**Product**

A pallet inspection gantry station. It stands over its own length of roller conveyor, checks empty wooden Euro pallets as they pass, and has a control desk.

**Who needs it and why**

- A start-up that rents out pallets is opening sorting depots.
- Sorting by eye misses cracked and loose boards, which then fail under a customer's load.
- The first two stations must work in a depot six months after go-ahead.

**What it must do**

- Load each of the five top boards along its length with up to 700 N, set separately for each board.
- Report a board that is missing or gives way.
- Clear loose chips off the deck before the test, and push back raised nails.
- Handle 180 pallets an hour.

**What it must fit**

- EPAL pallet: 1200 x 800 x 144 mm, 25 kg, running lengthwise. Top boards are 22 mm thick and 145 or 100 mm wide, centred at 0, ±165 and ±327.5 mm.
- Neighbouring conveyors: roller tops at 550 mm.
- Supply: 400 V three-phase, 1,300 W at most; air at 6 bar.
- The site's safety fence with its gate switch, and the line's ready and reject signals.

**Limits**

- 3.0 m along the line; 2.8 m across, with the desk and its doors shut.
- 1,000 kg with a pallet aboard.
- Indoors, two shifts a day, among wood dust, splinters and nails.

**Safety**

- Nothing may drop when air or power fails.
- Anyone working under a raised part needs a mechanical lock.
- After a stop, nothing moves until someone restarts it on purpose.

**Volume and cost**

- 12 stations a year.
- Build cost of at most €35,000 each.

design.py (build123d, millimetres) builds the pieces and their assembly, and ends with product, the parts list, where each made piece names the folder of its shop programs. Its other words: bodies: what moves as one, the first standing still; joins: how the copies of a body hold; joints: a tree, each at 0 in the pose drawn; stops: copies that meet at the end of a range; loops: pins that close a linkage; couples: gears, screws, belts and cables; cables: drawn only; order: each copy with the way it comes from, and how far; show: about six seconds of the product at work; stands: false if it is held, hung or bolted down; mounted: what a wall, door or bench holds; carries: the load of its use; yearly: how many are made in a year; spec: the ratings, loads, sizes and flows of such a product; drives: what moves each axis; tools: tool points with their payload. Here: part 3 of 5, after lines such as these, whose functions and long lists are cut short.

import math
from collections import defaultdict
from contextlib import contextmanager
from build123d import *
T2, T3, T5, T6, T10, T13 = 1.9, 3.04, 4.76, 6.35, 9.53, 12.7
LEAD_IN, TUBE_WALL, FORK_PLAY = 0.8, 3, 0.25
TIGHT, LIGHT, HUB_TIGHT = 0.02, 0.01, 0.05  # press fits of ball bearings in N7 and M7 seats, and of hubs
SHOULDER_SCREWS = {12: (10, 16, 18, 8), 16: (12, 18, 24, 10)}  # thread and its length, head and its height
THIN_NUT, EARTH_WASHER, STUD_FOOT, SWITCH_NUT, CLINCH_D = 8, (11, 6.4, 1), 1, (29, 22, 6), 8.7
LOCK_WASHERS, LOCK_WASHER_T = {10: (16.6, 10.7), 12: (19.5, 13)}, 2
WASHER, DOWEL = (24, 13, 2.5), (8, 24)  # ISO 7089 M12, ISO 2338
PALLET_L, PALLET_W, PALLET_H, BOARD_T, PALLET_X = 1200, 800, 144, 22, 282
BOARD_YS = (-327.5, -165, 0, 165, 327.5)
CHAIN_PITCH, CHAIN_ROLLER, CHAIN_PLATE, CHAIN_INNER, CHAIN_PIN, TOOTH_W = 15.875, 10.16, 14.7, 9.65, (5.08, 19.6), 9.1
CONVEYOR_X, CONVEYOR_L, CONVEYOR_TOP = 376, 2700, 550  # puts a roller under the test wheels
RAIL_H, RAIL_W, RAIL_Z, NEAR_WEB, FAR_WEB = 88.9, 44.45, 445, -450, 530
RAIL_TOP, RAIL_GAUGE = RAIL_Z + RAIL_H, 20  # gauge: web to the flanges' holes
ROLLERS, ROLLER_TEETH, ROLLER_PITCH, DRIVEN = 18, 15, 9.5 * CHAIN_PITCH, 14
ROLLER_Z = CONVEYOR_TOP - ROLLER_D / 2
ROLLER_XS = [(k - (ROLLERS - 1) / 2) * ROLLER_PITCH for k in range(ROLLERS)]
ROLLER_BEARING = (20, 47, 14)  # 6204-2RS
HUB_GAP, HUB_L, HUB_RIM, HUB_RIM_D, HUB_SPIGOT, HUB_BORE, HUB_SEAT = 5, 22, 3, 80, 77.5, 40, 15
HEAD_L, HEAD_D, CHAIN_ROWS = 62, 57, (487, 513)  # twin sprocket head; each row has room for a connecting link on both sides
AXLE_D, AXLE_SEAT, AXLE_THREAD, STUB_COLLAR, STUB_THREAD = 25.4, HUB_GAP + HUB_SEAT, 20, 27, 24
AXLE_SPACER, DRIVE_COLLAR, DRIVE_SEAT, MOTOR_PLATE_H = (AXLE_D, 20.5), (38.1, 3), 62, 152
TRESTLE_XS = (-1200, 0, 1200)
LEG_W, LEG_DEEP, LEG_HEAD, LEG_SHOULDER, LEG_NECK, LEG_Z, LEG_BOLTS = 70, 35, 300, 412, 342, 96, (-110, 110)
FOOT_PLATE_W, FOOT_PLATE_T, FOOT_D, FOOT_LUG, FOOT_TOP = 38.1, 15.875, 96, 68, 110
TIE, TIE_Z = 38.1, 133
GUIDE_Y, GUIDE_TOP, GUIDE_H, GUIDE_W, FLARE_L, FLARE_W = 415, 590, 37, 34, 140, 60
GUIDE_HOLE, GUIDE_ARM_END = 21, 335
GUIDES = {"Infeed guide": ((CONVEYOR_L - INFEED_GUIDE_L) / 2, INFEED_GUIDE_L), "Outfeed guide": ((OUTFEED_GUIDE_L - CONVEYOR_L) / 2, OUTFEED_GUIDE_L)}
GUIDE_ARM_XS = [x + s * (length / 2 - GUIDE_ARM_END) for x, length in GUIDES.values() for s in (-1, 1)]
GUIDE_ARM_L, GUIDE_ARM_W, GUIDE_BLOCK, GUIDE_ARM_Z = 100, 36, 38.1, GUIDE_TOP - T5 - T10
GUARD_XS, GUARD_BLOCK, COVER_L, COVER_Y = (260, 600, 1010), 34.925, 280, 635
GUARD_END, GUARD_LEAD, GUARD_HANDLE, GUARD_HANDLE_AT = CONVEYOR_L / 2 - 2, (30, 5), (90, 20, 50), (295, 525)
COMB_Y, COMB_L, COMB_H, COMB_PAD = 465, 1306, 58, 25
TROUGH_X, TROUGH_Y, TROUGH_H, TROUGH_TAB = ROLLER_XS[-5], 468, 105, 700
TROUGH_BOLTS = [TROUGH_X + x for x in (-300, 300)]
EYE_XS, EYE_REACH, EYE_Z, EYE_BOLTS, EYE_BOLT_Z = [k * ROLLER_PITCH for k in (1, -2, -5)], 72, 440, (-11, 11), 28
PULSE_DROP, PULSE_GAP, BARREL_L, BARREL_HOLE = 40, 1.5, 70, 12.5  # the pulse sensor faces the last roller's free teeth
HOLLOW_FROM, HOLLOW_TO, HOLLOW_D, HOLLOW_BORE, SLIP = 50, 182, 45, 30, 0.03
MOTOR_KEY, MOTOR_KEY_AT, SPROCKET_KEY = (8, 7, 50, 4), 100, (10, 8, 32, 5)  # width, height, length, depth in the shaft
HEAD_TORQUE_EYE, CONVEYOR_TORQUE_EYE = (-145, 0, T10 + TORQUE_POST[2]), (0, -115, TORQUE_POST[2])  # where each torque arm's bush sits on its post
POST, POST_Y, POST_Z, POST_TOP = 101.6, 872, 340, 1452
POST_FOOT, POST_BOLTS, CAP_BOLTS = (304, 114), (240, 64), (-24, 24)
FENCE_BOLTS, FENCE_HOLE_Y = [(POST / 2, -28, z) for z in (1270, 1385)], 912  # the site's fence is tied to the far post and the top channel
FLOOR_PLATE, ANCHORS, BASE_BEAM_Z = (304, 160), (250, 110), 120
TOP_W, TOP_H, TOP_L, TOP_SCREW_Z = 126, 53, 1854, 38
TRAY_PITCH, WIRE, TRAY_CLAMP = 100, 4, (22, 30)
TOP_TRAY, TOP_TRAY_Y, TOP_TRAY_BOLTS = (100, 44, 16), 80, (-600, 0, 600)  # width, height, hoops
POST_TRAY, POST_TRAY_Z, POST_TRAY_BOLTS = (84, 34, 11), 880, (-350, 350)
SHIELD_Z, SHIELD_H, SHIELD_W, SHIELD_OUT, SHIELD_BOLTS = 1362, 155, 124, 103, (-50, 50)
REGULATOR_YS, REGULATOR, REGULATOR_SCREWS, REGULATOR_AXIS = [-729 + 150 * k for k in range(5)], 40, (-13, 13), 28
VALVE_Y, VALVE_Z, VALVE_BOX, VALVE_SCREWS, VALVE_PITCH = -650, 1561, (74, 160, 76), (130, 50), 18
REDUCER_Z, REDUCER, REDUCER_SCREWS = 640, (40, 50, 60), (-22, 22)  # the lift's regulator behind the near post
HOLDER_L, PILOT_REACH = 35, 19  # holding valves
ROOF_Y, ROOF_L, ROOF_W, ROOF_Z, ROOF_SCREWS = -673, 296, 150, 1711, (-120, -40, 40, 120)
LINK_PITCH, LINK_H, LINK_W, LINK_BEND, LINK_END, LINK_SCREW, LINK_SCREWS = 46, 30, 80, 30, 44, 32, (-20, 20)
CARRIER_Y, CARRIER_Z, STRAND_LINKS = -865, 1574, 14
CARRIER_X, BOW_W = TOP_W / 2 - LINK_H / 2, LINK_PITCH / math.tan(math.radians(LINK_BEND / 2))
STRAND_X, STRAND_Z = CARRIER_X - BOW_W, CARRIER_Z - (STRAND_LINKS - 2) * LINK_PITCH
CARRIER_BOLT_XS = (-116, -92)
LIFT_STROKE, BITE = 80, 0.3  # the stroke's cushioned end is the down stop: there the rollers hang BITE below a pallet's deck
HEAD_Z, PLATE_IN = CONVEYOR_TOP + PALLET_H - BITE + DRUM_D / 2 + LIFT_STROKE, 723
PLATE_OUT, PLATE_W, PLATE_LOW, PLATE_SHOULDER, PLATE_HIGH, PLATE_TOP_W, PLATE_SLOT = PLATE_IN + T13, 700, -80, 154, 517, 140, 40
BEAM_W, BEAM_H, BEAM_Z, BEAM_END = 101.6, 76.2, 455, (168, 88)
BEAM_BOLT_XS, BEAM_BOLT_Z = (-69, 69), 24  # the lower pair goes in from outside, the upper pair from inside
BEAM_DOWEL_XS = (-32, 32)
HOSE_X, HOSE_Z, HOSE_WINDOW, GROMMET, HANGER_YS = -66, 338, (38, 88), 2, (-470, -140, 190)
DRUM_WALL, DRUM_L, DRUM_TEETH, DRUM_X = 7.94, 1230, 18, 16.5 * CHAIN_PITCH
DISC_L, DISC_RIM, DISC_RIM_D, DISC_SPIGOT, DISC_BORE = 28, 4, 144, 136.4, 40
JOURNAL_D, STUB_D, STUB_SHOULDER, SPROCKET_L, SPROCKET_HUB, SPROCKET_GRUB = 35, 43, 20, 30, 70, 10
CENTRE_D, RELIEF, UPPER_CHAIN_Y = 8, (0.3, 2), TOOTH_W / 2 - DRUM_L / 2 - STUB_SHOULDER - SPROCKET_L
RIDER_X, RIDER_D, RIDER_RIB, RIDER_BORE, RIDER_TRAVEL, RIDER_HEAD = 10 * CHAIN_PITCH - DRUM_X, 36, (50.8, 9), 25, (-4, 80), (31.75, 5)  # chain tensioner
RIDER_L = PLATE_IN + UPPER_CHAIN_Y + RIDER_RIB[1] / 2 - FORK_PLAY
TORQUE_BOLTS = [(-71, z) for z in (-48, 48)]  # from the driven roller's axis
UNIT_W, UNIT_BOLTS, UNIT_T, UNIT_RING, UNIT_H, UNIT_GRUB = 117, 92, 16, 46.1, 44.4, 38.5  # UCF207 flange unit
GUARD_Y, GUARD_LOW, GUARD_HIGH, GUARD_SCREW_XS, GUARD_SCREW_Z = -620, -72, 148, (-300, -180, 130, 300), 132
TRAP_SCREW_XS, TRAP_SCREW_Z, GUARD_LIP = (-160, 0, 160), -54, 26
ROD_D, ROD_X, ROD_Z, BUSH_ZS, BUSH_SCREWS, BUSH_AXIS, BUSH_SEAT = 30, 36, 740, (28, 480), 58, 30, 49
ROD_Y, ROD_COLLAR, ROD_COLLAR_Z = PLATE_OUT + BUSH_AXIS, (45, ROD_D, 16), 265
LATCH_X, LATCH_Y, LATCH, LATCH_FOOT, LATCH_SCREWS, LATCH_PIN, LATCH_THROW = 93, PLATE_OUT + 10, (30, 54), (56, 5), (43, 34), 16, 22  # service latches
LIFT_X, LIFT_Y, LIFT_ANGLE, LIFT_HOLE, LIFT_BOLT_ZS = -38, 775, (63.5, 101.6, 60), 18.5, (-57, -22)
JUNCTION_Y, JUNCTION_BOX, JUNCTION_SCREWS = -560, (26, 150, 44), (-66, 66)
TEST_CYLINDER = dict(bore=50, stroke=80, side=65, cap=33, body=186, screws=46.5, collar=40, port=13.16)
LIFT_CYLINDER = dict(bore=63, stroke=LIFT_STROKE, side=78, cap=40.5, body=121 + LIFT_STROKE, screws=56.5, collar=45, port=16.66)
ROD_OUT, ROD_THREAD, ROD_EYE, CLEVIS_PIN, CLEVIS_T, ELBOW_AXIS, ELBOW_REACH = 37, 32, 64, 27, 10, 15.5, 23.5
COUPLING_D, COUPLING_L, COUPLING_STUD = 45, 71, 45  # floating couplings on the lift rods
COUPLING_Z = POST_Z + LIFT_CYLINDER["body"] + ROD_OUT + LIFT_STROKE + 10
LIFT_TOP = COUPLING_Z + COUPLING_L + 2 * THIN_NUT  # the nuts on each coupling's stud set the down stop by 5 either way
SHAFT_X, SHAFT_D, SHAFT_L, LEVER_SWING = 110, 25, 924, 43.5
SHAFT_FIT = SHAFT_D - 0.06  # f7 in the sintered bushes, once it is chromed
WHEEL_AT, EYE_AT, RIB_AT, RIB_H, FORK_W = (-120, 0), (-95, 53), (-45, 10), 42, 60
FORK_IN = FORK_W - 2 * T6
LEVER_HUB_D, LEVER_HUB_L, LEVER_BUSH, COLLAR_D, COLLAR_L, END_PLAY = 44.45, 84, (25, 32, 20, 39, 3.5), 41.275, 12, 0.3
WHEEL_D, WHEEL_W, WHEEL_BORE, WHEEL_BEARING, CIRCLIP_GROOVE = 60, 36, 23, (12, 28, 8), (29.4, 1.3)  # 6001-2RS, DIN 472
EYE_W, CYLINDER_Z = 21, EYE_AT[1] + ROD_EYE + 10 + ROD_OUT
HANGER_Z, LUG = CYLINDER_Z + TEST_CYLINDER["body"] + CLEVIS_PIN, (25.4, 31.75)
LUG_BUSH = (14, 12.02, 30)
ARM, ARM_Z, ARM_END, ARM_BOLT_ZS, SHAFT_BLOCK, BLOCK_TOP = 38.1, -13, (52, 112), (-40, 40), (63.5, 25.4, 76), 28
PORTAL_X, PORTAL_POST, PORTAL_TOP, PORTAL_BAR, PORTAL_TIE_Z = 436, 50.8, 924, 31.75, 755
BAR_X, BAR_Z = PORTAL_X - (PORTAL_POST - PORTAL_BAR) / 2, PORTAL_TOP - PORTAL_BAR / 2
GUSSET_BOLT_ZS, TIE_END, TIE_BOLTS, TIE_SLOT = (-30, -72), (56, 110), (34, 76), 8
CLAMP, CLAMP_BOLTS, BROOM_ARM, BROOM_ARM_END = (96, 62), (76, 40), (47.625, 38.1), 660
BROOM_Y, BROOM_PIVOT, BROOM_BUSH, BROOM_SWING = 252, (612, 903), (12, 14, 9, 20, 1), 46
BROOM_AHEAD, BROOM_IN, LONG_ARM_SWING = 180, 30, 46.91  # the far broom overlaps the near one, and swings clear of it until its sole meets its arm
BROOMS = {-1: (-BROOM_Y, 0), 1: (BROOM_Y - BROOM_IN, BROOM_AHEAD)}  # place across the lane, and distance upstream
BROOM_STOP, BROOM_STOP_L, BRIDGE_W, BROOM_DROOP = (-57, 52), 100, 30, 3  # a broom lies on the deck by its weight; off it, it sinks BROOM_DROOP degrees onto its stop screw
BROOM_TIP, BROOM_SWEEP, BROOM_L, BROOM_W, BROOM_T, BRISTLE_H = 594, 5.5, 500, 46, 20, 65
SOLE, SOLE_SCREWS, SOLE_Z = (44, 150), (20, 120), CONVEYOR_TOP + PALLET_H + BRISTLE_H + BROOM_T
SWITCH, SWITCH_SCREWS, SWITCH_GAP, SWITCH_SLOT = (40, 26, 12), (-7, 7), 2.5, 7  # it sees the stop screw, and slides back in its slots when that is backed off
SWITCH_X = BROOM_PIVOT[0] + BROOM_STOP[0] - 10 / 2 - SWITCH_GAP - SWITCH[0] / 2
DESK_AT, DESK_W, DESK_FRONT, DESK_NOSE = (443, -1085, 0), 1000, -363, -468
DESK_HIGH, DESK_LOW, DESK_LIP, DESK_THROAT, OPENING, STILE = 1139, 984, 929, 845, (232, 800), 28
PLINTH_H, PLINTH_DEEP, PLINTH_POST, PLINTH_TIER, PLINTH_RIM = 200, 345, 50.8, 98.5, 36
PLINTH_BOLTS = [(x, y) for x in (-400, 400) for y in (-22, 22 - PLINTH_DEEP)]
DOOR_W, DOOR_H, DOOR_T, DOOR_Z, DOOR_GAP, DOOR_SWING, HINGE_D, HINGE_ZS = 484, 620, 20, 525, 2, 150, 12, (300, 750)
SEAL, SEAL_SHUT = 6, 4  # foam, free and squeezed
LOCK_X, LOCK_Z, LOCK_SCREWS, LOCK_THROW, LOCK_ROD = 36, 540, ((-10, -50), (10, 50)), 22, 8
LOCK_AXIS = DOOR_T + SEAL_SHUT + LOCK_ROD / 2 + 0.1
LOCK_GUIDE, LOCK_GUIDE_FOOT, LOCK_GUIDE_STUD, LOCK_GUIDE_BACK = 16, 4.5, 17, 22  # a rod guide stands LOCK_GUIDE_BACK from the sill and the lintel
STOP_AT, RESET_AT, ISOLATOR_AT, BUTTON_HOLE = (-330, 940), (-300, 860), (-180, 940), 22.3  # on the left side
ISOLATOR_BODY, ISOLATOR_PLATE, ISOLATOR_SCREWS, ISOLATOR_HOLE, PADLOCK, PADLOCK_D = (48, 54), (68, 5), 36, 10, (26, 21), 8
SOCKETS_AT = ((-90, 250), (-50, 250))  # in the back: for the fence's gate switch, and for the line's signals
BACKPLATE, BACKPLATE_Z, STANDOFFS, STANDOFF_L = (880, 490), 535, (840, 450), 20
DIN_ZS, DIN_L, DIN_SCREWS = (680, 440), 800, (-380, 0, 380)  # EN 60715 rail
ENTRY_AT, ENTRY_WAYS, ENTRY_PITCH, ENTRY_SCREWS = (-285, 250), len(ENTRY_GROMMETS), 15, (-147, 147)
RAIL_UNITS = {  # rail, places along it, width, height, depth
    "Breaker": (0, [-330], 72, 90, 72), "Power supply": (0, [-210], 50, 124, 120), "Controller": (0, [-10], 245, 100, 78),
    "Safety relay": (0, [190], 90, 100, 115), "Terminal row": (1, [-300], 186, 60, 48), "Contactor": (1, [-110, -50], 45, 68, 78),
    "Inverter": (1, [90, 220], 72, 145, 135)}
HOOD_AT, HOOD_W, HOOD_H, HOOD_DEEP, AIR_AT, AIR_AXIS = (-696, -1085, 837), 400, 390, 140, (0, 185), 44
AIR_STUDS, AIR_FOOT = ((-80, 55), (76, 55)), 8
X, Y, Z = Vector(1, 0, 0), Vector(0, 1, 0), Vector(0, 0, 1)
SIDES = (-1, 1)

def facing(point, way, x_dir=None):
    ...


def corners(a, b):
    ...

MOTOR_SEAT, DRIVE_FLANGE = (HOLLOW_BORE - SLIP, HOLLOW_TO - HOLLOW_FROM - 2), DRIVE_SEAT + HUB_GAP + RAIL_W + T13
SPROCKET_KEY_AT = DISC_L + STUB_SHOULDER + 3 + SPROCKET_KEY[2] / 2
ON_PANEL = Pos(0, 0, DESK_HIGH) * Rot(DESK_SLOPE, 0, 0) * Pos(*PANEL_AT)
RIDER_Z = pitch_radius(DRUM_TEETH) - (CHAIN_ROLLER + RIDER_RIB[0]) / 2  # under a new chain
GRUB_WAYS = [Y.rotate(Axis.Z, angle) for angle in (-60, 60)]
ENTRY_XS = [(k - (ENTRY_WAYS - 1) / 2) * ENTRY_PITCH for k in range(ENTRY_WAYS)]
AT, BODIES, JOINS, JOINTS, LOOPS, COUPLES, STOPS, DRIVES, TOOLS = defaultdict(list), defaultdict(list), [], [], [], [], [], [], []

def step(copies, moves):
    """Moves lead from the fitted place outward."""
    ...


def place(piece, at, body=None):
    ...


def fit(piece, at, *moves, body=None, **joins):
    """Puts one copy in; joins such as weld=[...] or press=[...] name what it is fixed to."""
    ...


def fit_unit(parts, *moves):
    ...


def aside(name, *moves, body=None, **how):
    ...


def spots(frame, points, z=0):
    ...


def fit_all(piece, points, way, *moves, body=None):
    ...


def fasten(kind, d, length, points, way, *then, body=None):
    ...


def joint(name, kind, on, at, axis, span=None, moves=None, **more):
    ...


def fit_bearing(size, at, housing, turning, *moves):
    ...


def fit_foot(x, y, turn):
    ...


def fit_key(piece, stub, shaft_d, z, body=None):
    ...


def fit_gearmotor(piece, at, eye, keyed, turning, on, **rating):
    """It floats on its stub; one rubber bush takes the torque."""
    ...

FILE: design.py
def fit_flange_unit(at, turning, travel):
    out = at.z_axis.direction
    fit_unit([("Flange unit", at), ("Flange unit ring", at, turning)], out * travel)
    fit_all("Lock washer M12", spots(at, corners(UNIT_BOLTS, UNIT_BOLTS), UNIT_T), out, out * 40)
    fasten("Bolt", 12, 30, spots(at, corners(UNIT_BOLTS, UNIT_BOLTS), UNIT_T + LOCK_WASHER_T), out)


def lock_flange_unit(at, turning):
    for grub in [at * facing(way * ((JOURNAL_D - SLIP) / 2 + 8) + Z * UNIT_GRUB, way) for way in GRUB_WAYS]:
        fasten("Set screw", 8, 8, [grub.position], grub.z_axis.direction, body=turning)


DESK = Pos(DESK_AT)
EARTHS = {  # a stud each, masked from the coat; the wire leaves along its X
    "desk": DESK * facing((T2 - DESK_W / 2, -150, ENTRY_AT[1]), X, Z), "gantry": facing((0, -POST_Y - POST / 2, 200), -Y, X),
    "conveyor": facing((CONVEYOR_X - ROLLER_PITCH, NEAR_WEB, RAIL_Z + 22), Y, -Z), "head": facing((-145, -PLATE_OUT, HEAD_Z + 230), -Y, X),
    "far rail": facing((CONVEYOR_X - 2 * ROLLER_PITCH, FAR_WEB + T5, RAIL_Z + RAIL_H / 2), Y, -X),
    **{leaf: DESK * facing((s * 440, DESK_FRONT - SEAL_SHUT - DOOR_T + T2, HINGE_ZS[0]), Y, Z) for s, leaf in zip(SIDES, ("left door", "right door"))}}


def fit_earth(name, onto):
    at = EARTHS[name]
    fit("Earth stud", at, at.z_axis.direction * 30, weld=[onto])
    for k, piece in enumerate(("Earth washer", "Earth lug", "Nut M6")):
        fit(piece, at * Pos(0, 0, STUD_FOOT + k * EARTH_WASHER[2]), at.z_axis.direction * 30)


# Conveyor
CONVEYOR = Pos(CONVEYOR_X, 0, 0)
CONVEYOR_MOTOR = CONVEYOR * facing((ROLLER_XS[DRIVEN], FAR_WEB + RAIL_W + T13, ROLLER_Z), Y, -Z)  # stands out by the depth of a stock flange unit
ROLLER_BODIES = ["conveyor" if k == DRIVEN else f"roller {k + 1}" for k in range(ROLLERS)]
PHOTOCELLS = [Vector(CONVEYOR_X + x, NEAR_WEB + EYE_REACH, EYE_Z + 28) for x in EYE_XS]
PULSE_SENSOR = Vector(CONVEYOR_X + ROLLER_XS[0], CHAIN_ROWS[1] + TOOTH_W / 2 + PULSE_GAP, ROLLER_Z - PULSE_DROP)


def bolt_axle(k, s):
    """Locked by its serrations alone, the bolt runs out freely once it is slackened."""
    seat = Vector(CONVEYOR_X + ROLLER_XS[k], (NEAR_WEB, FAR_WEB)[s > 0] + s * T5, ROLLER_Z)
    fit("Axle bolt", facing(seat, Y * s), Y * s * (RAIL_W + 22), Z * 100)


def fit_roller(k):
    x, turning = CONVEYOR_X + ROLLER_XS[k], ROLLER_BODIES[k]
    near, far = facing((x, NEAR_WEB, ROLLER_Z), Y, Z), facing((x, FAR_WEB, ROLLER_Z), -Y, -X if k % 2 else X)
    seat = Pos(0, 0, AXLE_SEAT - ROLLER_BEARING[2])
    with aside(f"roller {k + 1}", *[-Y * (DRIVE_FLANGE + HOLLOW_TO)] * (k == DRIVEN), Z * 150):
        tube = fit("Roller tube", near * Pos(0, 0, HUB_GAP + HUB_RIM), body=turning)
        head = fit("Keyed sprocket head" if k == DRIVEN else "Sprocket head", far * Pos(0, 0, HUB_GAP), Y * 30, body=turning, weld=[tube])
        hub = fit("Roller hub", near * Pos(0, 0, HUB_GAP), -Y * 30, body=turning, press=[tube])
        fit_bearing(6204, near * seat, hub, turning, -Y * 30)
        if k == DRIVEN:
            fit("Stub axle", near, -Y * 30)
            stub = facing((x, FAR_WEB - HUB_GAP - DRIVE_SEAT, ROLLER_Z), Y, Z)
            with aside("drive stub", Y * (DRIVE_SEAT + 10), body=turning):
                JOINS.append([fit("Drive stub", stub), head, "press"])
                fit_key("Sprocket key", stub, JOURNAL_D + HUB_TIGHT, DRIVE_SEAT / 2)
        else:
            fit("Roller axle", near, Y * (FAR_WEB - NEAR_WEB))
            fit_bearing(6204, far * seat, head, turning, Y * 30)
            for s, end in zip(SIDES, (near, far)):
                fit("Axle spacer", end * Pos(0, 0, FORK_PLAY), Y * s * 20)
    if k != DRIVEN:
        for s in SIDES:
            bolt_axle(k, s)
    joint(turning, "hinge", "frame", (x, 0, ROLLER_Z), -Y)
    return head


def fit_conveyor():
    for n, x in enumerate(CONVEYOR_X + x for x in TRESTLE_XS):
        with aside(f"trestle {n + 1}", Z * 100):
            tie = fit("Trestle tie", Pos(x, 0, TIE_Z))
            for s, y in zip(SIDES, (NEAR_WEB - RAIL_W, FAR_WEB + RAIL_W)):
                leg = fit("Leg", Pos(x, y) * Rot(0, 0, 90 + 90 * s), Y * s * 50, weld=[tie])
                fit("Leg rib", Pos(x, y) * Rot(0, 0, 90 + 90 * s), -Y * s * 60, weld=[leg])
                fit("Leg plate", Pos(x, y - s * FOOT_PLATE_W / 2, LEG_Z), -Z * 20, weld=[leg])
                fit_foot(x, y - s * FOOT_PLATE_W / 2, 0 if s > 0 else 245)

    def bolt_rail(y, s):
        points = [(x + dx, y, RAIL_Z) for x in TRESTLE_XS for dx in LEG_BOLTS]
        fasten("Bolt", 8, 20, spots(CONVEYOR, points, -T5), -Z)
        fit_all("Nut M8", spots(CONVEYOR, points, T5), Z, Z * 14, Y * s * 60)

    with aside("far rail", Z * 100):
        far = fit("Far rail", Pos(CONVEYOR_X, FAR_WEB, RAIL_Z))
        fit("Motor plate", CONVEYOR_MOTOR * Pos(0, 0, -T13), Y * 20, weld=[far])
        fit_earth("far rail", far)
    bolt_rail(FAR_WEB + RAIL_GAUGE, 1)
    with aside("pulse sensor", Y * 60):
        fit("Pulse sensor", facing(PULSE_SENSOR, -Y))
        fit("Sensor nut", facing((PULSE_SENSOR.X, FAR_WEB + T5, PULSE_SENSOR.Z), Y), -Y * 30)
    fit("Sensor nut", facing((PULSE_SENSOR.X, FAR_WEB, PULSE_SENSOR.Z), -Y, X), -Y * 30)
    driven, bearing = fit_roller(DRIVEN), facing(CONVEYOR_MOTOR.position, Y, X)
    fit_flange_unit(bearing, "conveyor", HOLLOW_TO)
    with aside("near rail", -Y * 60):
        fit_earth("conveyor", fit("Near rail", Pos(CONVEYOR_X, NEAR_WEB, RAIL_Z)))
    for at in PHOTOCELLS:
        fit("Photocell bracket", Pos(at.X, NEAR_WEB, EYE_Z), Y * 20)
        fasten("Screw", 4, 10, [(at.X + x, NEAR_WEB + T5, EYE_Z + EYE_BOLT_Z) for x in EYE_BOLTS], Y)
        with aside(f"photocell {len(AT['Photocell']) + 1}", Z * 150):
            fit("Photocell", Pos(at))
            fit("Sensor nut", Pos(at.X, at.Y, EYE_Z + T5), Z * 30)
        fit("Sensor nut", facing((at.X, at.Y, EYE_Z), -Z), -Z * 50)
    bolt_axle(DRIVEN, -1)
    rollers = [driven if k == DRIVEN else fit_roller(k) for k in range(ROLLERS)]
    bolt_rail(NEAR_WEB - RAIL_GAUGE, -1)  # last, where the axles have drawn it
    lock_flange_unit(bearing, "conveyor")
    fit_key("Motor key", facing(bearing.position, Y, Z), HOLLOW_BORE, MOTOR_KEY_AT, "conveyor")
    for k in range(ROLLERS - 1):  # each loop is closed by its connecting link
        chain = place("Roller chain", CONVEYOR * facing((ROLLER_XS[k], CHAIN_ROWS[k % 2], ROLLER_Z), Y if k % 2 else -Y, X))
        step([chain], []).update(in_place="opened")
        led, leads = (k, k + 1) if k < DRIVEN else (k + 1, k)
        COUPLES.insert(0 if k < DRIVEN else k, {"follows": ROLLER_BODIES[led], "drive": ROLLER_BODIES[leads], "between": [rollers[led], rollers[leads]], "belt": chain, "ratio": 1})
    fit_gearmotor("Conveyor gearmotor", CONVEYOR_MOTOR, CONVEYOR_TORQUE_EYE, Z, "conveyor", "frame", rated=75, peak=150, speed=342)
    for s, trough in zip(SIDES, ("Outfeed trough", "Infeed trough")):
        fit(trough, CONVEYOR * Pos(0, TROUGH_Y, RAIL_Z), -Z * (TROUGH_H + 20), -Y * 80, X * s * (CONVEYOR_L / 2 + 50))
        fasten("Screw", 4, 8, spots(CONVEYOR, [(s * x, FAR_WEB + RAIL_GAUGE, RAIL_Z - T2) for x in TROUGH_BOLTS]), -Z, Y * 60, X * s * (CONVEYOR_L / 2 + 50))

    posts = [(s * x, FAR_WEB + RAIL_GAUGE) for x in GUARD_XS for s in SIDES]
    fit_all("Guard spacer", spots(CONVEYOR, posts, RAIL_TOP), Z, Z * 60)
    for guard, turn in (("Infeed guard", 0), ("Outfeed guard", 180)):
        with aside(guard.lower(), Z * 80):
            cover = fit(guard, Pos(CONVEYOR_X, 0, GUIDE_TOP))
            fit("Guard face", Pos(CONVEYOR_X, 0, GUIDE_TOP - GUIDE_H / 2) * Rot(0, turn, 0), -Y * 80, weld=[cover])  # stitched like the guides' faces
            if guard == "Infeed guard":
                fit("Guard handle", CONVEYOR * Pos(*GUARD_HANDLE_AT, GUIDE_TOP), Z * 20, weld=[cover])
            fit("Guard comb", Pos(CONVEYOR_X, COMB_Y, GUIDE_TOP - T3) * Rot(0, 0, turn), -Z * 60, weld=[cover])
    fasten("Bolt", 8, 70, spots(CONVEYOR, posts, GUIDE_TOP), Z)
    fit_all("Nut M8", spots(CONVEYOR, posts, RAIL_TOP - T5), -Z, -Z * 11, Y * 40)

    posts = [(x, NEAR_WEB - RAIL_GAUGE) for x in GUIDE_ARM_XS]
    tips = [(x, -GUIDE_Y - GUIDE_HOLE) for x in GUIDE_ARM_XS]
    fit_unit([("Guide block", Pos(p)) for p in spots(CONVEYOR, posts, RAIL_TOP)], Z * 60)
    fit_unit([("Guide arm", Pos(p)) for p in spots(CONVEYOR, tips, GUIDE_ARM_Z)], Z * 60)
    fasten("Bolt", 8, 65, spots(CONVEYOR, posts, GUIDE_ARM_Z + T10), Z)
    fit_all("Nut M8", spots(CONVEYOR, posts, RAIL_TOP - T5), -Z, -Z * 14, -Y * 40)
    for guide, (x, _) in GUIDES.items():
        at = CONVEYOR * Pos(x, -GUIDE_Y, GUIDE_TOP)
        with aside(guide.lower(), Z * 60):  # stitched 20 in every 200 on a straight bar, so that it doesn't bow; the join names the whole seam
            fit(guide + " face", at, Y * 80, weld=[fit(guide, at)])
    fasten("Bolt", 8, 16, spots(CONVEYOR, tips, GUIDE_TOP), Z)


# Gantry
LIFTS = {s: Pos(LIFT_X, s * LIFT_Y, POST_Z + LIFT_CYLINDER["body"]) * Rot(0, 0, 90) for s in SIDES}
LIFT_SENSOR = LIFTS[-1] * facing((0, 1.5 - LIFT_CYLINDER["side"] / 2, -LIFT_CYLINDER["body"] / 2), -Y, X)
LIFT_REGULATOR = Pos(-POST / 2, -POST_Y, REDUCER_Z)
TESTERS = [facing((SHAFT_X + EYE_AT[0], y, HEAD_Z + CYLINDER_Z), -Z, -Y) for y in BOARD_YS]


def ports(at, side, cap, body, **_):
    """The rod end's port, then the cap end's."""
    return spots(at, [(0, side / 2, -cap / 2), (0, side / 2, cap / 2 - body)])


def fit_latch(s):
    """Thrown by hand under the raised side plate, before anyone works beneath the head."""
    latch, at = "far latch" if s > 0 else "near latch", Pos(LATCH_X, s * LATCH_Y, ROD_Z) * Rot(0, 0, 90 + 90 * s)
    unit = fit_unit([("Latch body", at), ("Latch pin", at, latch)], Z * 20)
    fasten("Screw", 5, 12, spots(at * Pos(0, -LATCH[1] / 2), corners(*LATCH_SCREWS), LATCH_FOOT[1]), Z, Z * 60)
    joint(latch, "slide", "frame", at.position + Z * LATCH[0] / 2, -Y * s, (0, LATCH_THROW), holds_by=unit)


def fit_gantry():
    flip = {-1: Rot(180, 0, 0), 1: Rot(0, 0, 0)}
    with aside("gantry base"):
        beam = fit("Base beam", Pos(0, 0, BASE_BEAM_Z))
        for s in SIDES:
            leg = fit("Base leg", Pos(0, s * POST_Y) * Rot(0, 0, 90 - 90 * s), Y * s * 20, weld=[beam])
            fit("Floor plate", Pos(0, s * POST_Y), -Z * 20, weld=[leg])
            fit("Base cap", Pos(0, s * POST_Y, POST_Z - T13 / 2) * flip[s], Z * 20, weld=[leg])
        fit_earth("gantry", "Base leg-1")
    for s, piece in zip(SIDES, ("Near post", "Far post")):
        foot = Pos(0, s * POST_Y, POST_Z)
        with aside(piece.lower(), Z * 50):
            post = fit(piece, Pos(0, s * POST_Y))
            fit("Post foot", foot, -Z * 20, weld=[post])
            fit("Post cap", Pos(0, s * POST_Y, POST_TOP - T13), Z * 20, weld=[post])
            fit("Rod lug", Pos(ROD_X, s * ROD_Y, ROD_Z - T13 / 2) * flip[s], -Y * s * 20, weld=[post])
        fasten("Bolt", 12, 25, spots(foot, corners(*POST_BOLTS), T13), Z)
        unit = fit_unit([("Lift cylinder", LIFTS[s]), ("Lift rod", LIFTS[s] * Pos(0, 0, LIFT_STROKE), "head")], Z * 10, -X * 200)
        fasten("Screw", 8, 25, spots(LIFTS[s], corners(*[LIFT_CYLINDER["screws"]] * 2), -LIFT_CYLINDER["body"] - T13), -Z)
        rod_end, cap_end = ports(LIFTS[s], **LIFT_CYLINDER)
        fit("Holding valve", facing(cap_end, -X, -Y), -X * 20)
        for port in (rod_end, cap_end - X * HOLDER_L):
            fit("Lift elbow" if s > 0 else "Lift tee", facing(port, -X, -Y), -X * 20)
        for piece, z in (("Rod nut", COUPLING_Z - THIN_NUT), ("Floating coupling", COUPLING_Z), ("Rod nut", LIFT_TOP - THIN_NUT)):
            fit(piece, Pos(LIFT_X, s * LIFT_Y, z), Z * COUPLING_STUD, body="head")
    fasten("Bolt", 8, 16, spots(Pos(0, POST_Y), FENCE_BOLTS), X)
    fit("Travel sensor", LIFT_SENSOR, X * 20, snap=["Lift cylinder-1"])
    fit("Lift regulator", LIFT_REGULATOR, -X * 60)
    fasten("Screw", 4, 45, spots(LIFT_REGULATOR, [(-REDUCER[0], 0, z) for z in REDUCER_SCREWS]), -X)
    joint("lift", "slide", "frame", (ROD_X, ROD_Y, HEAD_Z), Z, (-LIFT_STROKE, 0), moves="head")
    STOPS.append({"joint": "lift", "at": -LIFT_STROKE, "between": unit[::-1]})
    DRIVES.append({"joint": "lift", "by": unit, "rated": 2 * 1870, "peak": 2 * 1870, "speed": 200})
    for s in SIDES:
        fit_latch(s)


def bolt_rods(z, way):
    ends = [Vector(ROD_X, s * ROD_Y, z) for s in SIDES]
    fit_all("Washer M12", ends, way, way * 10)
    fasten("Bolt", 12, 30, [p + way * WASHER[2] for p in ends], way)

def fit_top():
    fit_all("Rod nut", [(LIFT_X, s * LIFT_Y, LIFT_TOP + T13) for s in SIDES], Z, Z * 30, body="head")
    bolt_rods(ROD_Z - T13, -Z)
    fit("Top channel", Pos(0, 0, POST_TOP), Z * 20)
    floor, wall, level = POST_TOP + T5, TOP_W / 2, POST_TOP + TOP_SCREW_Z
    fasten("Bolt", 10, 20, [(x, s * POST_Y, floor) for x in CAP_BOLTS for s in SIDES], Z)
    bolt_rods(floor, Z)
    for piece, at, places in (("Top tray", Pos(0, TOP_TRAY_Y, floor), TOP_TRAY_BOLTS),
                              ("Post tray", facing((0, -POST_Y - POST / 2, POST_TRAY_Z), -Y, X), POST_TRAY_BOLTS)):
        out, points = at.z_axis.direction, [(0, y) for y in places]
        fit(piece, at, out * 60)
        fit_unit([("Tray clamp", at * Pos(*p, WIRE)) for p in points], out * 60)
        fasten("Screw", 6, 20, spots(at, points, WIRE + T5), out)
    fit_all("Nut M6", [(0, TOP_TRAY_Y + y, POST_TOP) for y in TOP_TRAY_BOLTS], -Z, -Z * 15, X * 100)
    fit("Cable shield", Pos(-POST / 2, -POST_Y, SHIELD_Z), -Y * 150)
    fasten("Screw", 6, 12, [(-POST / 2 - T3, -POST_Y, SHIELD_Z + z) for z in SHIELD_BOLTS], -X)
    fit_unit([("Regulator", Pos(wall, y, level)) for y in REGULATOR_YS], X * 30)
    fasten("Screw", 4, 45, [(wall + REGULATOR, y + dy, level) for y in REGULATOR_YS for dy in REGULATOR_SCREWS], X)
    with aside("valves", -X * 200):
        fit("Valve hood", Pos(-wall - T3, ROOF_Y, POST_TOP))
        fit("Valve terminal", Pos(-wall, VALVE_Y, VALVE_Z), X * 160)
        fasten("Screw", 5, 12, [(-wall - T3, VALVE_Y + y, VALVE_Z + VALVE_BOX[2] / 2 + z) for y, z in corners(*VALVE_SCREWS)], -X)
    fasten("Screw", 4, 8, [(-wall - T3, ROOF_Y + y, level) for y in ROOF_SCREWS], -X)


def carrier_links():
    """Body and place of each link from the fixed end on, and last the moving end. The bow tips as the head sinks."""
    bow = 180 // LINK_BEND
    bodies = ["frame"] + ["chain bow"] * bow + ["chain strand"] * STRAND_LINKS + ["head"]
    pin, links = Vector(CARRIER_X, CARRIER_Y, CARRIER_Z), []
    for k, body in enumerate(bodies):
        heading = Z.rotate(Axis.Y, -LINK_BEND * min(max(k - 1, 0), bow))
        links.append((body, facing(pin, -Y, heading)))
        pin += heading * LINK_PITCH
    return links


LINKS = carrier_links()


def fit_energy_chain():
    face = TOP_W / 2 + T3
    fit("Carrier plate", Pos(TOP_W / 2, CARRIER_Y, POST_TOP), X * 20)
    fasten("Screw", 4, 8, [(face, CARRIER_Y + y, POST_TOP + TOP_SCREW_Z) for y in LINK_SCREWS], X)
    with aside("energy chain", -Y * 200):
        link = fit("Fixed carrier end", LINKS[0][1] * Rot(0, 180, 0))
        for body, at in LINKS[:-1]:
            link = fit("Carrier link", at, -Y * 8, at.x_axis.direction * LINK_PITCH, body=body, snap=[link])
        fit("Pivoting carrier end", LINKS[-1][1], -Y * 8, -Z * LINK_PITCH, body="head")
    fasten("Screw", 5, 8, [(face, CARRIER_Y + y, CARRIER_Z - LINK_SCREW) for y in LINK_SCREWS], X)
    fasten("Screw", 5, 12, [(STRAND_X - LINK_H / 2 - T6, CARRIER_Y + y, STRAND_Z - LINK_SCREW) for y in LINK_SCREWS], -X, body="head")
    joint("chain bow", "hinge", "frame", LINKS[1][1].position, -Y, (0, 26.1))
    joint("chain strand", "hinge", "chain bow", LINKS[-1 - STRAND_LINKS][1].position, Y, (0, 26))
    LOOPS.append({"between": ["chain strand", "head"], "at": list(LINKS[-1][1].position), "axis": list(Y)})


# Head
HEAD_MOTOR = facing((-DRUM_X, -PLATE_OUT, HEAD_Z), -Y, X)
JUNCTION = Pos(-BEAM_W / 2, JUNCTION_Y, HEAD_Z + BEAM_Z)
DRUMS = {"upper roller": -DRUM_X, "second upper roller": DRUM_X}
TRAVEL_SENSORS = [at * facing((TEST_CYLINDER["side"] / 2 - 1.5, 0, -TEST_CYLINDER["body"] / 2), X, -Y) for at in TESTERS]


def fit_pin(d, centre, *then, body=None):
    """A shoulder screw through a fork, with its lock nut."""
    pin = fit(f"Shoulder screw {d}", facing(centre - Y * FORK_W / 2, -Y), -Y * (FORK_W + 20), *then, body=body)
    fit(f"Lock nut M{SHOULDER_SCREWS[d][0]}", facing(centre + Y * FORK_W / 2, Y), Y * 20, *then, body=body)
    return pin


def fit_collar(y, s):
    fit("Set collar", facing((SHAFT_X, y, HEAD_Z), Y * s, Z), Y * SHAFT_L)
    fasten("Set screw", 6, 8, [(SHAFT_X, y + s * COLLAR_L / 2, HEAD_Z + SHAFT_FIT / 2 + 8)], Z)


def fit_lever(n, y):
    lever, turning, at = f"lever {n}", f"wheel {n}", facing((SHAFT_X, y, HEAD_Z), -Y, X)
    axle, reach = at * Pos(*WHEEL_AT), LEVER_HUB_L / 2 + LEVER_BUSH[4] + END_PLAY
    fit_collar(y - reach, -1)
    with aside(lever, Y * SHAFT_L, body=lever):
        hub = fit("Lever hub", at * Pos(0, 0, -LEVER_HUB_L / 2))
        cheek = fit("Lever cheek", at * Pos(0, 0, FORK_IN / 2), -Y * 30, weld=[hub])
        rib = fit("Lever rib", Pos(SHAFT_X + RIB_AT[0], y, HEAD_Z + RIB_AT[1]), Y * 80, weld=[cheek])
        fit("Lever cheek", at * Pos(0, 0, -FORK_W / 2), Y * 30, weld=[hub, rib])
        for s in SIDES:
            fit("Lever bush", facing(at.position + Y * s * LEVER_HUB_L / 2, Y * s), Y * s * 30, press=[hub])
        with aside(turning, -Z * 80):
            wheel = fit("Test wheel", axle, body=turning)
            for z in (-WHEEL_BEARING[2], 0):
                fit_bearing(6001, axle * Pos(0, 0, z), wheel, turning, -Y * WHEEL_W)
            fit("Circlip", axle * Pos(0, 0, WHEEL_BEARING[2]), -Y * 20, body=turning, snap=[wheel])
            for s in SIDES:
                fit("Wheel spacer", facing(axle.position + Y * s * WHEEL_BEARING[2], Y * s), Y * s * 20)
        fit_pin(12, axle.position)
    fit_collar(y + reach, 1)
    joint(lever, "hinge", "head", at.position, -Y, (0, LEVER_SWING))
    joint(turning, "hinge", lever, axle.position, Y)
    # The wheel carries nothing: it presses on its board with up to 700 N, at 3.7 bar
    TOOLS.append({"on": wheel, "at": list(axle.position - Z * WHEEL_D / 2), "payload_kg": 0})


def fit_tester(n, at, sensor_at):
    barrel, rod, lever = f"cylinder {n}", f"rod {n}", f"lever {n}"
    x, y, front = at.position
    eye, pin = Vector(x, y, HEAD_Z + EYE_AT[1]), Vector(x, y, HEAD_Z + HANGER_Z)
    rear = Pos(x, y, front + TEST_CYLINDER["body"])
    with aside(barrel, X * 130, Z * 500, body=barrel):
        unit = fit_unit([("Test cylinder", at), ("Test rod", at, rod)])
        fit("Rear clevis", rear, Z * 20)
        fasten("Screw", 8, 25, spots(rear, corners(*[TEST_CYLINDER["screws"]] * 2), CLEVIS_T), Z)
        for port, socket in zip(ports(at, **TEST_CYLINDER), (Z, -Y)):
            fit("Test elbow", facing(port, -X, socket), -X * 20)
        fit("Travel sensor", sensor_at, -Y * 20, snap=unit[:1])
        fit("Rod nut", Pos(eye + Z * ROD_EYE), -Z * 40, body=rod)
        fit_unit([("Rod eye", Pos(eye), rod), ("Rod eye ball", Pos(eye), lever)], -Z * 40)
    fit_pin(12, pin, X * 100, body=barrel)
    for s in SIDES:
        fit("Eye spacer", facing(eye + Y * s * EYE_W / 2, Y * s), -X * 80, body=lever)
    fit_pin(16, eye, -X * 100, body=lever)
    joint(f"swivel {n}", "hinge", "head", pin, Y, (0, 2.5), moves=barrel)
    joint(f"press {n}", "slide", barrel, at.position, -Z, (0, TEST_CYLINDER["stroke"]), moves=rod)
    LOOPS.append({"between": [rod, lever], "at": list(eye), "axis": list(Y)})
    DRIVES.append({"joint": f"press {n}", "by": unit, "rated": 1178, "peak": 1178, "speed": 300})


def fit_upper_roller(turning, x):
    with aside(turning, -Y * 60, Z * 600, body=turning):
        tube = fit("Upper roller tube", facing((x, DISC_RIM - DRUM_L / 2, HEAD_Z), Y, X))
        for s, stub in ((1, "Plain stub"), (-1, "Motor stub" if x < 0 else "Sprocket stub")):
            end = facing((x, s * (DRUM_L / 2 - DISC_L), HEAD_Z), Y * s, X)
            fit(stub, end, Y * s * 40, weld=[fit("Upper roller disc", end, Y * s * 40, weld=[tube])])
        hub = end * Pos(0, 0, DISC_L + STUB_SHOULDER)
        fit_key("Sprocket key", end, JOURNAL_D, SPROCKET_KEY_AT)
        sprocket = fit("Upper sprocket", hub, -Y * 300)
        fasten("Set screw", 8, 16, spots(hub, [(0, (JOURNAL_D - SLIP) / 2 + 16, SPROCKET_GRUB)]), Z)
    joint(turning, "hinge", "head", (x, 0, HEAD_Z), Y)
    return sprocket


def on_plate(s, points, y=PLATE_OUT):
    return [(x, s * y, HEAD_Z + z) for x, z in points]


def flange_unit_at(x, s):
    return facing((x, s * PLATE_IN, HEAD_Z), -Y * s, X * s)


def fit_side_plate(piece, s, *moves):
    out = Y * s
    with aside(piece.lower(), *moves):
        face = facing((0, s * (PLATE_IN + T13 / 2) + T13 / 2, HEAD_Z), -Y, X)
        plate = fit(piece, face)
        if s < 0:
            fit_earth("head", plate)
            fit("Plate grommet", face * Pos(HOSE_X, HOSE_Z), out * 30, snap=[plate])
        for turning, x in DRUMS.items():
            fit_flange_unit(flange_unit_at(x, s), turning, 20)
        seats = [facing(point, out, X) for point in on_plate(s, [(ROD_X, z) for z in BUSH_ZS])]
        with aside(piece.lower() + " guide", out * 20):  # the rod lines its bushes up while they are screwed down
            rod, collar = Pos(ROD_X, s * ROD_Y), HEAD_Z + ROD_COLLAR_Z
            fit("Guide rod", rod * Pos(0, 0, ROD_Z), body="frame")
            fit("Rod collar", rod * Pos(0, 0, collar), Z * 400, body="frame")  # keeps the rod in the bushes when the head is hoisted
            fasten("Set screw", 8, 8, spots(rod, [(ROD_D / 2 + 8, 0)], collar + ROD_COLLAR[2] / 2), X, body="frame")
            for end, at in zip(SIDES, seats):
                fit("Ball bush", at, Z * end * 200)
        for at in seats:
            fasten("Screw", 6, 60, spots(at, corners(BUSH_SCREWS, BUSH_SCREWS), BUSH_SEAT), out)
        fit("Lift bracket", Pos(LIFT_X, s * PLATE_OUT, LIFT_TOP) * Rot(0, 0, 90 - 90 * s), out * 70)
        fasten("Bolt", 10, 25, on_plate(s, [(LIFT_X, z) for z in LIFT_BOLT_ZS], PLATE_IN), -out)


def bolt_side_plate(s):
    outer = [(x, BEAM_Z - BEAM_BOLT_Z) for x in BEAM_BOLT_XS] + [(SHAFT_X, ARM_Z + z) for z in ARM_BOLT_ZS]
    fasten("Bolt", 10, 25, on_plate(s, outer), Y * s)
    inner = [(x, BEAM_Z + BEAM_BOLT_Z) for x in BEAM_BOLT_XS]
    fit_all("Lock washer M10", on_plate(s, inner, PLATE_IN - T13), -Y * s, -Y * s * 10)
    fasten("Bolt", 10, 25, on_plate(s, inner, PLATE_IN - T13 - LOCK_WASHER_T), -Y * s)


def fit_tensioner():
    inside = facing((RIDER_X, -PLATE_IN, HEAD_Z + RIDER_Z), -Y, X)
    outside = inside * Pos(0, 0, T13)
    with aside("chain tensioner", Y * 5, -Z * 200):
        fit("Tensioner stud", inside)
        fit("Chain rider", inside * Pos(0, 0, -RIDER_L - FORK_PLAY), -Y * (RIDER_L + 10))
    fit("End washer", outside, -Y * 10)
    fit("Lock washer M10", outside * Pos(0, 0, T5), -Y * 10)
    fasten("Bolt", 10, 35, [outside.position - Y * (T5 + LOCK_WASHER_T)], -Y)


def fit_head():
    fit_side_plate("Far side plate", 1)
    sprockets = [fit_upper_roller(*drum) for drum in DRUMS.items()]
    with aside("lever shaft", -Y * 10, Z * 600):
        fit("Lever shaft", facing((SHAFT_X, -SHAFT_L / 2, HEAD_Z), Y, X))
        for n, y in enumerate(BOARD_YS, 1):
            fit_lever(n, y)
        for s in SIDES:
            seat = Vector(SHAFT_X, s * (SHAFT_L / 2 + 1 - SHAFT_BLOCK[1] / 2), HEAD_Z)
            with aside(f"shaft arm {len(AT['Shaft arm']) + 1}", Y * s * 40):
                arm = fit("Shaft arm", Pos(SHAFT_X, 0, HEAD_Z + ARM_Z) * Rot(0, 0, 90 - 90 * s))
                fit("Shaft block", Pos(seat), -Y * s * 20, weld=[arm])
                fit("Arm end", facing((SHAFT_X, s * PLATE_IN, HEAD_Z + ARM_Z), -Y * s, X), Y * s * 20, weld=[arm])
            with aside(f"set bolt {len(AT['Shaft arm'])}", Z * 25):
                fit("Bolt M8x20", Pos(seat + Z * (SHAFT_FIT / 2 + 20)))
                fit("Set bolt nut", Pos(seat + Z * BLOCK_TOP), -Z * 25)
    with aside("head beam", -Y * 15, Z * 200):
        beam = fit("Head beam", Pos(0, 0, HEAD_Z + BEAM_Z))
        ends = [facing((0, s * (PLATE_IN - T13), HEAD_Z + BEAM_Z), Y * s, -X * s) for s in SIDES]
        plates = [fit("Beam end", at, at.z_axis.direction * 20, weld=[beam]) for at in ends]
        pins = [Vector(SHAFT_X + EYE_AT[0], y, HEAD_Z + HANGER_Z) for y in BOARD_YS]
        windows = [facing((HOSE_X, y, HEAD_Z + HOSE_Z), -Y, X) for y in HANGER_YS]
        lugs = [fit("Cylinder lug", Pos(pin), -Z * 20, weld=[beam]) for pin in pins]
        hangers = [fit("Hose hanger", at, -Z * 60, weld=[beam]) for at in windows]
        for pin, lug in zip(pins, lugs):
            fit("Lug bush", facing(pin - Y * LUG_BUSH[2] / 2, Y), -Y * 40, press=[lug])
        for at, hanger in zip(windows, hangers):
            fit("Hanger grommet", at, -Y * 30, snap=[hanger])
        for at, plate in zip(ends, plates):
            for x in BEAM_DOWEL_XS:
                fit("Dowel", at * Pos(x, 0), at.z_axis.direction * 30, press=[plate])
    bolt_side_plate(1)
    fit_side_plate("Near side plate", -1, -Y * 260)
    bolt_side_plate(-1)
    fit("Junction box", JUNCTION, -X * 60)
    fasten("Screw", 4, 20, spots(JUNCTION, [(-SWITCH[2], y) for y in JUNCTION_SCREWS]), -X)
    for turning, x in DRUMS.items():  # locked with the side plates drawn parallel
        for s in SIDES:
            lock_flange_unit(flange_unit_at(x, s), turning)
    fit_tensioner()
    chain = place("Upper chain", facing((-DRUM_X, UPPER_CHAIN_Y, HEAD_Z), -Y, X))
    step([chain], []).update(in_place="opened")
    COUPLES.append({"follows": "second upper roller", "drive": "upper roller", "between": sprockets[::-1], "belt": chain})
    guard_screws, floor_screws = [(x, GUARD_SCREW_Z) for x in GUARD_SCREW_XS], [(x, TRAP_SCREW_Z) for x in TRAP_SCREW_XS]
    with aside("head chain guard", Z * 160, X * (PLATE_W + 20)):
        guard = fit("Head chain guard", facing((0, GUARD_Y, HEAD_Z), -Y, X))
        for point in on_plate(-1, guard_screws, PLATE_IN - T2):
            fit("Clinch nut", facing(point, Y), Y * 10, -Z * 230, press=[guard])
        for point in on_plate(-1, floor_screws, T2 - GUARD_Y):
            fit("Clinch nut", facing(point, -Y), -Y * 120, press=[guard])
    fasten("Screw", 6, 20, on_plate(-1, guard_screws), -Y)
    fit("Chain guard floor", Pos(0, GUARD_Y, HEAD_Z + GUARD_LOW), -Z * 60)
    fasten("Screw", 6, 12, on_plate(-1, floor_screws, -GUARD_Y - T2), Y, -Z * 60)
    for n in range(len(BOARD_YS), 0, -1):
        fit_tester(n, TESTERS[n - 1], TRAVEL_SENSORS[n - 1])
    fit("Carrier bracket", Pos(0, -PLATE_OUT, STRAND_Z - LINK_SCREW), -Y * 70)
    fasten("Screw", 6, 16, [(x, -PLATE_OUT - T6, STRAND_Z - LINK_SCREW) for x in CARRIER_BOLT_XS], -Y)
    fit("Torque bracket", HEAD_MOTOR, -Y * 20)
    fasten("Bolt", 10, 20, spots(HEAD_MOTOR, TORQUE_BOLTS, T10), -Y)
    fit_key("Motor key", HEAD_MOTOR, HOLLOW_BORE, MOTOR_KEY_AT, "upper roller")


# Broom portal
def fit_broom(s):
    broom, piece, swing = ("far broom", "Long broom arm", LONG_ARM_SWING) if s > 0 else ("near broom", "Broom arm", BROOM_SWING)
    y, ahead = BROOMS[s]
    pivot, clamp = facing((BROOM_PIVOT[0] + ahead, y, BROOM_PIVOT[1]), -Y, X), facing((BAR_X, y, BAR_Z), -X, Y)
    sweep, droop = math.radians(BROOM_SWEEP), math.radians(BROOM_DROOP)
    tip = (PORTAL_TOP - BROOM_PIVOT[1] + (10 / 2 - 0.6 - BROOM_STOP[0]) * math.sin(droop)) / math.cos(droop)
    back = Pos(BROOM_TIP + ahead - BROOM_Y * math.tan(sweep) - BROOM_W / 2, y, SOLE_Z) * Rot(0, 0, s * BROOM_SWEEP)
    with aside(broom + " arm", X * 50):
        arm = fit(piece, Pos(pivot.position))
        plate = fit("Arm clamp", clamp * Pos(0, 0, -PORTAL_BAR / 2 - T10), -X * 20, weld=[arm])
        for side in SIDES:
            fit("Broom bush", facing(pivot.position + Y * side * BROOM_ARM[0] / 2, Y * side), Y * side * 20, press=[arm])
        fit("Broom switch", Pos(SWITCH_X + ahead, y, PORTAL_TOP), Z * 20)
        fasten("Screw", 4, 20, [(SWITCH_X + ahead, y + dy, PORTAL_TOP + SWITCH[2]) for dy in SWITCH_SCREWS], Z)
    fit("Back clamp", clamp * Pos(0, 0, PORTAL_BAR / 2), -X * 20)
    fasten("Screw", 6, 50, spots(clamp, corners(*CLAMP_BOLTS), PORTAL_BAR / 2 + T10), -X)
    with aside(broom, X * 160, body=broom):
        sole, stop = fit("Broom sole", back), (pivot * Pos(*BROOM_STOP)).position
        cheeks = [fit("Broom cheek", pivot * Pos(0, 0, z), Z * 20, weld=[sole]) for z in (-FORK_W / 2, FORK_W / 2 - T5)]
        fit("Broom bridge", Pos(stop), Z * 30, weld=cheeks)
        wood, _ = fit_unit([("Broom back", back), ("Broom bristles", back)], -Z * 20)
        fit_all("Broom screw", spots(back, corners(*SOLE_SCREWS), T3), Z, Z * 25)
        with aside(broom + " stop", Z * 50):  # backed off as the bristles wear
            rest = fit(f"Bolt M10x{BROOM_STOP_L}", Pos(stop.X, y, BROOM_PIVOT[1] + tip + BROOM_STOP_L))
            fit("Stop nut", Pos(stop + Z * T10), -Z * 50)
    fit_pin(12, pivot.position, body=broom)
    joint(broom, "hinge", "frame", pivot.position, Y, (-BROOM_DROOP, swing), holds_by="load")
    STOPS.extend([{"joint": broom, "at": -BROOM_DROOP, "between": [rest, arm]}, {"joint": broom, "at": swing, "between": [sole, arm] if ahead else [wood, plate]}])


def fit_portal():
    for s in SIDES:
        base, end = Pos(PORTAL_X, s * POST_Y), facing((POST / 2, s * POST_Y, PORTAL_TIE_Z), X, Y)
        with aside(f"portal post {len(AT['Portal post']) + 1}", Y * s * 200):
            post = fit("Portal post", base)
            fit("Portal cap", base * Pos(0, 0, PORTAL_TOP), Z * 20, weld=[post])
            fit("Portal plate", base * Pos(0, 0, LEG_Z), -Z * 20, weld=[post])
            fit("Tie end", end, -X * 20, weld=[fit("Portal tie", base * Pos(0, 0, PORTAL_TIE_Z), -X * 20, weld=[post])])
            fit_foot(PORTAL_X, s * POST_Y, 180)
        fasten("Screw", 6, 16, spots(end, corners(*TIE_BOLTS), T6), X)
    with aside("broom bar", Z * 300):
        bar = fit("Portal bar", Pos(BAR_X, 0, BAR_Z))
        for s in SIDES:
            fit("Portal gusset", Pos(PORTAL_X - (PORTAL_POST + T10) / 2, s * POST_Y, PORTAL_TOP) * Rot(0, 0, 90 - 90 * s), -X * 20, weld=[bar])
        for s in SIDES:
            fit_broom(s)
    seats = [(PORTAL_X + PORTAL_POST / 2, s * POST_Y, PORTAL_TOP + z) for s in SIDES for z in GUSSET_BOLT_ZS]
    fit_all("Post sleeve", seats, -X, X * 60)
    fasten("Bolt", 8, 60, seats, X)


# Desk and air unit
BACKPLATE_AT = DESK * facing((0, -STANDOFF_L, BACKPLATE_Z), -Y, X)
DIN_RAILS = [BACKPLATE_AT * Pos(0, z - BACKPLATE_Z, T3) for z in DIN_ZS]
ENTRY = DESK * facing((ENTRY_AT[0], 0, ENTRY_AT[1]), Y, X)
STOP_BUTTON, RESET_BUTTON, ISOLATOR = [DESK * facing((-DESK_W / 2, *at), -X, -Y) for at in (STOP_AT, RESET_AT, ISOLATOR_AT)]
GATE_SOCKET, LINE_SOCKET = [DESK * facing((x, 0, z), Y, X) for x, z in SOCKETS_AT]
HOOD = facing(HOOD_AT, -Y, X)
AIR_UNIT = HOOD * Pos(*AIR_AT, T2)


def hinge_points(s):
    return spots(DESK, [(s * (DOOR_GAP + DOOR_W + HINGE_D / 2), DESK_FRONT - HINGE_D / 2, z) for z in HINGE_ZS])


def fit_door(piece, s, **after):
    leaf, pin = piece.lower(), hinge_points(s)[0]
    at = DESK * facing((s * (DOOR_GAP + DOOR_W / 2), DESK_FRONT - SEAL_SHUT - DOOR_T, DOOR_Z), -Y, X)
    joint(leaf, "hinge", "frame", pin, Z * s, (0, DOOR_SWING), lifts_off=True, holds_by="hand", **after)
    with aside(leaf, Z * 16, -Y * 150, body=leaf, turn={"at": list(pin), "axis": list(Z * s), "angle": 90}):
        pan = fit(piece, at)
        for point in hinge_points(s):
            fit("Hinge socket", Pos(point), X * s * 20, weld=[pan])
        fit_earth(leaf, pan)
        if s < 0:
            fit("Meeting seal", at * Pos(DOOR_W / 2 + 3 * DOOR_GAP + 1, 0, T2 - DOOR_T), -Y * 30, glue=[pan])
        else:
            lock = at * Pos(LOCK_X - DOOR_GAP - DOOR_W / 2, LOCK_Z - DOOR_Z, -T2)
            guides = [lock * Pos(0, edge - side * LOCK_GUIDE_BACK - LOCK_Z) for side, edge in zip(SIDES, OPENING)]
            studs = [guide.position + X * LOCK_GUIDE_STUD for guide in guides]
            for stud in studs:
                fit("Weld stud", facing(stud, Y), Y * 30, weld=[pan])
            fit("Lock handle", lock * Pos(0, 0, T2), -Y * 20)
            with aside("lock", Y * 40):
                case, *bolts = fit_unit([("Lock case", lock), ("Lower lock bolt", lock, "lower bolt"), ("Upper lock bolt", lock, "upper bolt")])
                for side, guide in zip(SIDES, guides):
                    fit("Lock rod guide", guide, Z * side * 40)
            fit_all("Nut M6", [stud + Y * LOCK_GUIDE_FOOT for stud in studs], Y, Y * 40)
            fasten("Screw", 5, 12, spots(lock, LOCK_SCREWS, -2), Y)
            for side, name, bolt in zip(SIDES, ("lower bolt", "upper bolt"), bolts):
                joint(name, "slide", leaf, lock.position + Y * LOCK_AXIS, Z * side, (0, LOCK_THROW), holds_by=[case, bolt])


def fit_desk():
    with aside("plinth"):
        middle = DESK * Pos(0, -PLINTH_DEEP / 2)
        posts = fit_unit([("Plinth post", Pos(p)) for p in spots(middle, corners(DESK_W - PLINTH_POST, PLINTH_DEEP - PLINTH_POST))])
        for turn, piece, across, ends in ((0, "Long", PLINTH_DEEP, posts[::2]), (90, "Short", DESK_W, posts[2:]),
                                          (180, "Long", PLINTH_DEEP, posts[1::2]), (270, "Short", DESK_W, posts[:2])):
            for z in (0, PLINTH_H - PLINTH_TIER):
                fit(piece + " plinth panel", middle * Rot(0, 0, turn) * Pos(0, -across / 2, z), Z * PLINTH_H, weld=ends)
        for row, inward, panel in ((PLINTH_BOLTS[1::2], Y, "Long plinth panel-2"), (PLINTH_BOLTS[::2], -Y, "Long plinth panel-4")):
            for point in spots(DESK, row, PLINTH_H - T2):
                fit("Clinch nut", facing(point, -Z), -Z * 10, inward * 50, Z * 50, press=[panel])
    with aside("cabinet", Z * 50):
        shell = fit("Desk shell", DESK)
        top = fit("Desk top", DESK, Z * 400, weld=[shell])
        sides = [fit(piece, DESK * Pos(s * DESK_W / 2, 0), X * s * 50, weld=[shell, top]) for s, piece in zip(SIDES, ("Left desk side", "Right desk side"))]
        fit_earth("desk", sides[0])
        for s, side in zip(SIDES, sides):
            for point in hinge_points(s):
                fit("Hinge pin", Pos(point), -Y * 120, weld=[side])
        for point in spots(BACKPLATE_AT, corners(*STANDOFFS), -STANDOFF_L):
            fit("Standoff", facing(point, -Y), Y * 30, press=[shell])
    fasten("Screw", 6, 12, spots(DESK, PLINTH_BOLTS, PLINTH_H + T2), Z, Z * 40, -Y * 500)
    fit("Cable entry", ENTRY, Y * 20)
    fasten("Screw", 5, 12, spots(ENTRY, [(x, 0) for x in ENTRY_SCREWS], -T2), -Y)
    with aside("switchgear", -Y * 500):
        fit("Mounting plate", BACKPLATE_AT)
        rails = fit_unit([("DIN rail", at) for at in DIN_RAILS], -Y * 20)
        fasten("Screw", 4, 8, [p for at in DIN_RAILS for p in spots(at, [(x, 0) for x in DIN_SCREWS], 1)], -Y)
        fit_all("Nut M4", [p for at in DIN_RAILS for p in spots(at, [(x, 0) for x in DIN_SCREWS], -T3)], Y, Y * 10)
        for piece, (row, xs, *_) in RAIL_UNITS.items():
            for x in xs:
                fit(piece, DIN_RAILS[row] * Pos(x, 0), -Y * 150, snap=[rails[row]])
    fasten("Screw", 6, 12, spots(BACKPLATE_AT, corners(*STANDOFFS), T3), -Y)
    panel = DESK * ON_PANEL
    housing, *front = fit_unit([("Panel " + part, panel) for part in ("housing", "frame", "display")], panel.z_axis.direction * 70)
    JOINS.extend([[housing, top, "snap"], *[[part, housing, "glue"] for part in front]])  # one bought unit, with its front bonded on and its own seal
    for body, grip, at, travel in (("Stop button", "Stop head", STOP_BUTTON, 5), ("Reset button", "Reset head", RESET_BUTTON, 4)):
        fit("Switch seal", at, -X * 20)
        unit = fit_unit([(body, at), (grip, at, body.lower())], -X * 60)
        fit("Switch nut", facing(at.position + X * T2, X), X * 60)
        joint(body.lower(), "slide", "frame", at.position, X, (0, travel), holds_by=unit)
    fit("Isolator", ISOLATOR, X * 120, -Y * 60, -Z * 300, -Y * 400)
    fit("Switch seal", ISOLATOR, -X * 20)
    unit = fit_unit([("Isolator plate", ISOLATOR), ("Isolator knob", ISOLATOR, "isolator")], -X * 60)
    fasten("Screw", 4, 20, spots(ISOLATOR, corners(ISOLATOR_SCREWS, ISOLATOR_SCREWS), ISOLATOR_PLATE[1]), -X, -X * 20)
    joint("isolator", "hinge", "frame", ISOLATOR.position, X, (0, 90), holds_by=unit)
    for at in (GATE_SOCKET, LINE_SOCKET):
        fit("Panel socket", at, Y * 20)
        fit("Sensor nut", facing(at.position - Y * T2, -Y), -Y * 20)
    fit("Door gasket", DESK * facing((0, DESK_FRONT, DOOR_Z), -Y, X), -Y * 150, glue=[shell, top, *sides])
    fit_door("Left door", -1, after={"right door": 90})
    fit_door("Right door", 1)


fit_gantry()
fit_conveyor()
with aside("head", Z * 800, body="head"):
    fit_head()
fit_top()
fit_energy_chain()
fit_gearmotor("Head gearmotor", HEAD_MOTOR, HEAD_TORQUE_EYE, X, "upper roller", "head", rated=80, peak=160, speed=186)
fit_portal()
with aside("desk", -Y * 200):
    fit_desk()
with aside("air supply", -Y * 200):
    fit("Air hood", HOOD)
    for stud in spots(AIR_UNIT, AIR_STUDS, -T2):
        fit("Clinch stud", facing(stud, -Y), Y * 20, press=["Air hood-1"])
    fit("Air unit", AIR_UNIT, -Y * 160)
    fit_all("Nut M6", spots(AIR_UNIT, AIR_STUDS, AIR_FOOT), -Y, -Y * 160)
fit("Pallet", Pos(PALLET_X, 0, CONVEYOR_TOP), X * 2200, body="pallet")
PALLET_RUN = (CONVEYOR_L - PALLET_L) / 2
joint("pallet", "slide", "frame", (PALLET_X, 0, CONVEYOR_TOP), -X, (PALLET_X - CONVEYOR_X - PALLET_RUN, PALLET_X + PALLET_L / 2), loose=True)


# ---------------------------------------------------------------- cables and air lines
# Each line is a whole cable with all its cores, tied to tray or frame every 200; cores, plug bodies and ties are left out
CABLES, TUBE, LEAD, POWER = [], (8, "#b9bcc4 plastic"), (4.5, "#8b8d92 plastic"), (10, "#8b8d92 plastic")
POST_RUN, BEAM_RUN, LANE = -POST_Y - POST / 2 - 20, BASE_BEAM_Z + BEAM_H / 2 + 6, 8.6


def cable(kind, *route):
    """Runs straight from point to point, with bends of 3.2 diameters; a body's name says what carries the points after it."""
    (d, finish), body, marks = kind, "frame", []
    for item in route:
        if isinstance(item, str):
            body = item
        else:
            marks.append((body, Vector(item)))
    ways = [(b - a).normalized() for (_, a), (_, b) in zip(marks, marks[1:])]
    through = [(*marks[0], ways[0])]
    for (body, corner), a, b in zip(marks[1:], ways, ways[1:]):
        setback = 3.2 * d * math.tan(math.radians(a.get_angle(b)) / 2)
        through += [(body, corner - a * setback, a), (body, corner + b * setback, b)] if setback > 1 else [(body, corner, b)]
    through.append((*marks[-1], ways[-1]))
    CABLES.append({"d": d, "finish": finish, "through": [[body, list(p), list(way)] for body, p, way in through]})


def terminal(unit, row, k, copy=0):
    """Out of the k-th terminal in a rail unit's top (1) or bottom (-1) row, to the room behind the doors."""
    din, xs, wide, high, deep = RAIL_UNITS[unit]
    x, y = xs[copy] + (k - (wide // ENTRY_PITCH - 1) / 2) * ENTRY_PITCH, row * (high - 14) / 2
    return spots(DIN_RAILS[din], [(x, y, deep - 16), (x, y, 170 + 6 * k)])


def isolator_terminal(x, row):
    side, deep = ISOLATOR_BODY
    return spots(ISOLATOR, [(x, row * (side - 12) / 2, -T2 - deep - out) for out in (0, 60)])


def from_desk(way, *start):
    """From a terminal out through one way of the cable entry."""
    return [*terminal(*start), *spots(ENTRY, [(ENTRY_XS[way], 0, z) for z in (-120, 60)])]


def along_base(way, x, y):
    """From the cable entry along the top of the gantry's base beam, as far as y."""
    return [(ENTRY.position.X + ENTRY_XS[way], -LIFT_Y, ENTRY_AT[1]), (x, -620, BEAM_RUN), (x, y, BEAM_RUN)]


def through_chain(across, y):
    """Up into the energy chain and out of its moving end; across counts toward the inside of the bow."""
    route = []
    for k, (body, at) in enumerate(LINKS):
        if body != "chain strand" or LINKS[k - 1][0] != body or LINKS[k + 1][0] != body:
            route += [body, (at * Pos(LINK_PITCH / 2, across, CARRIER_Y - y)).position]
    return route
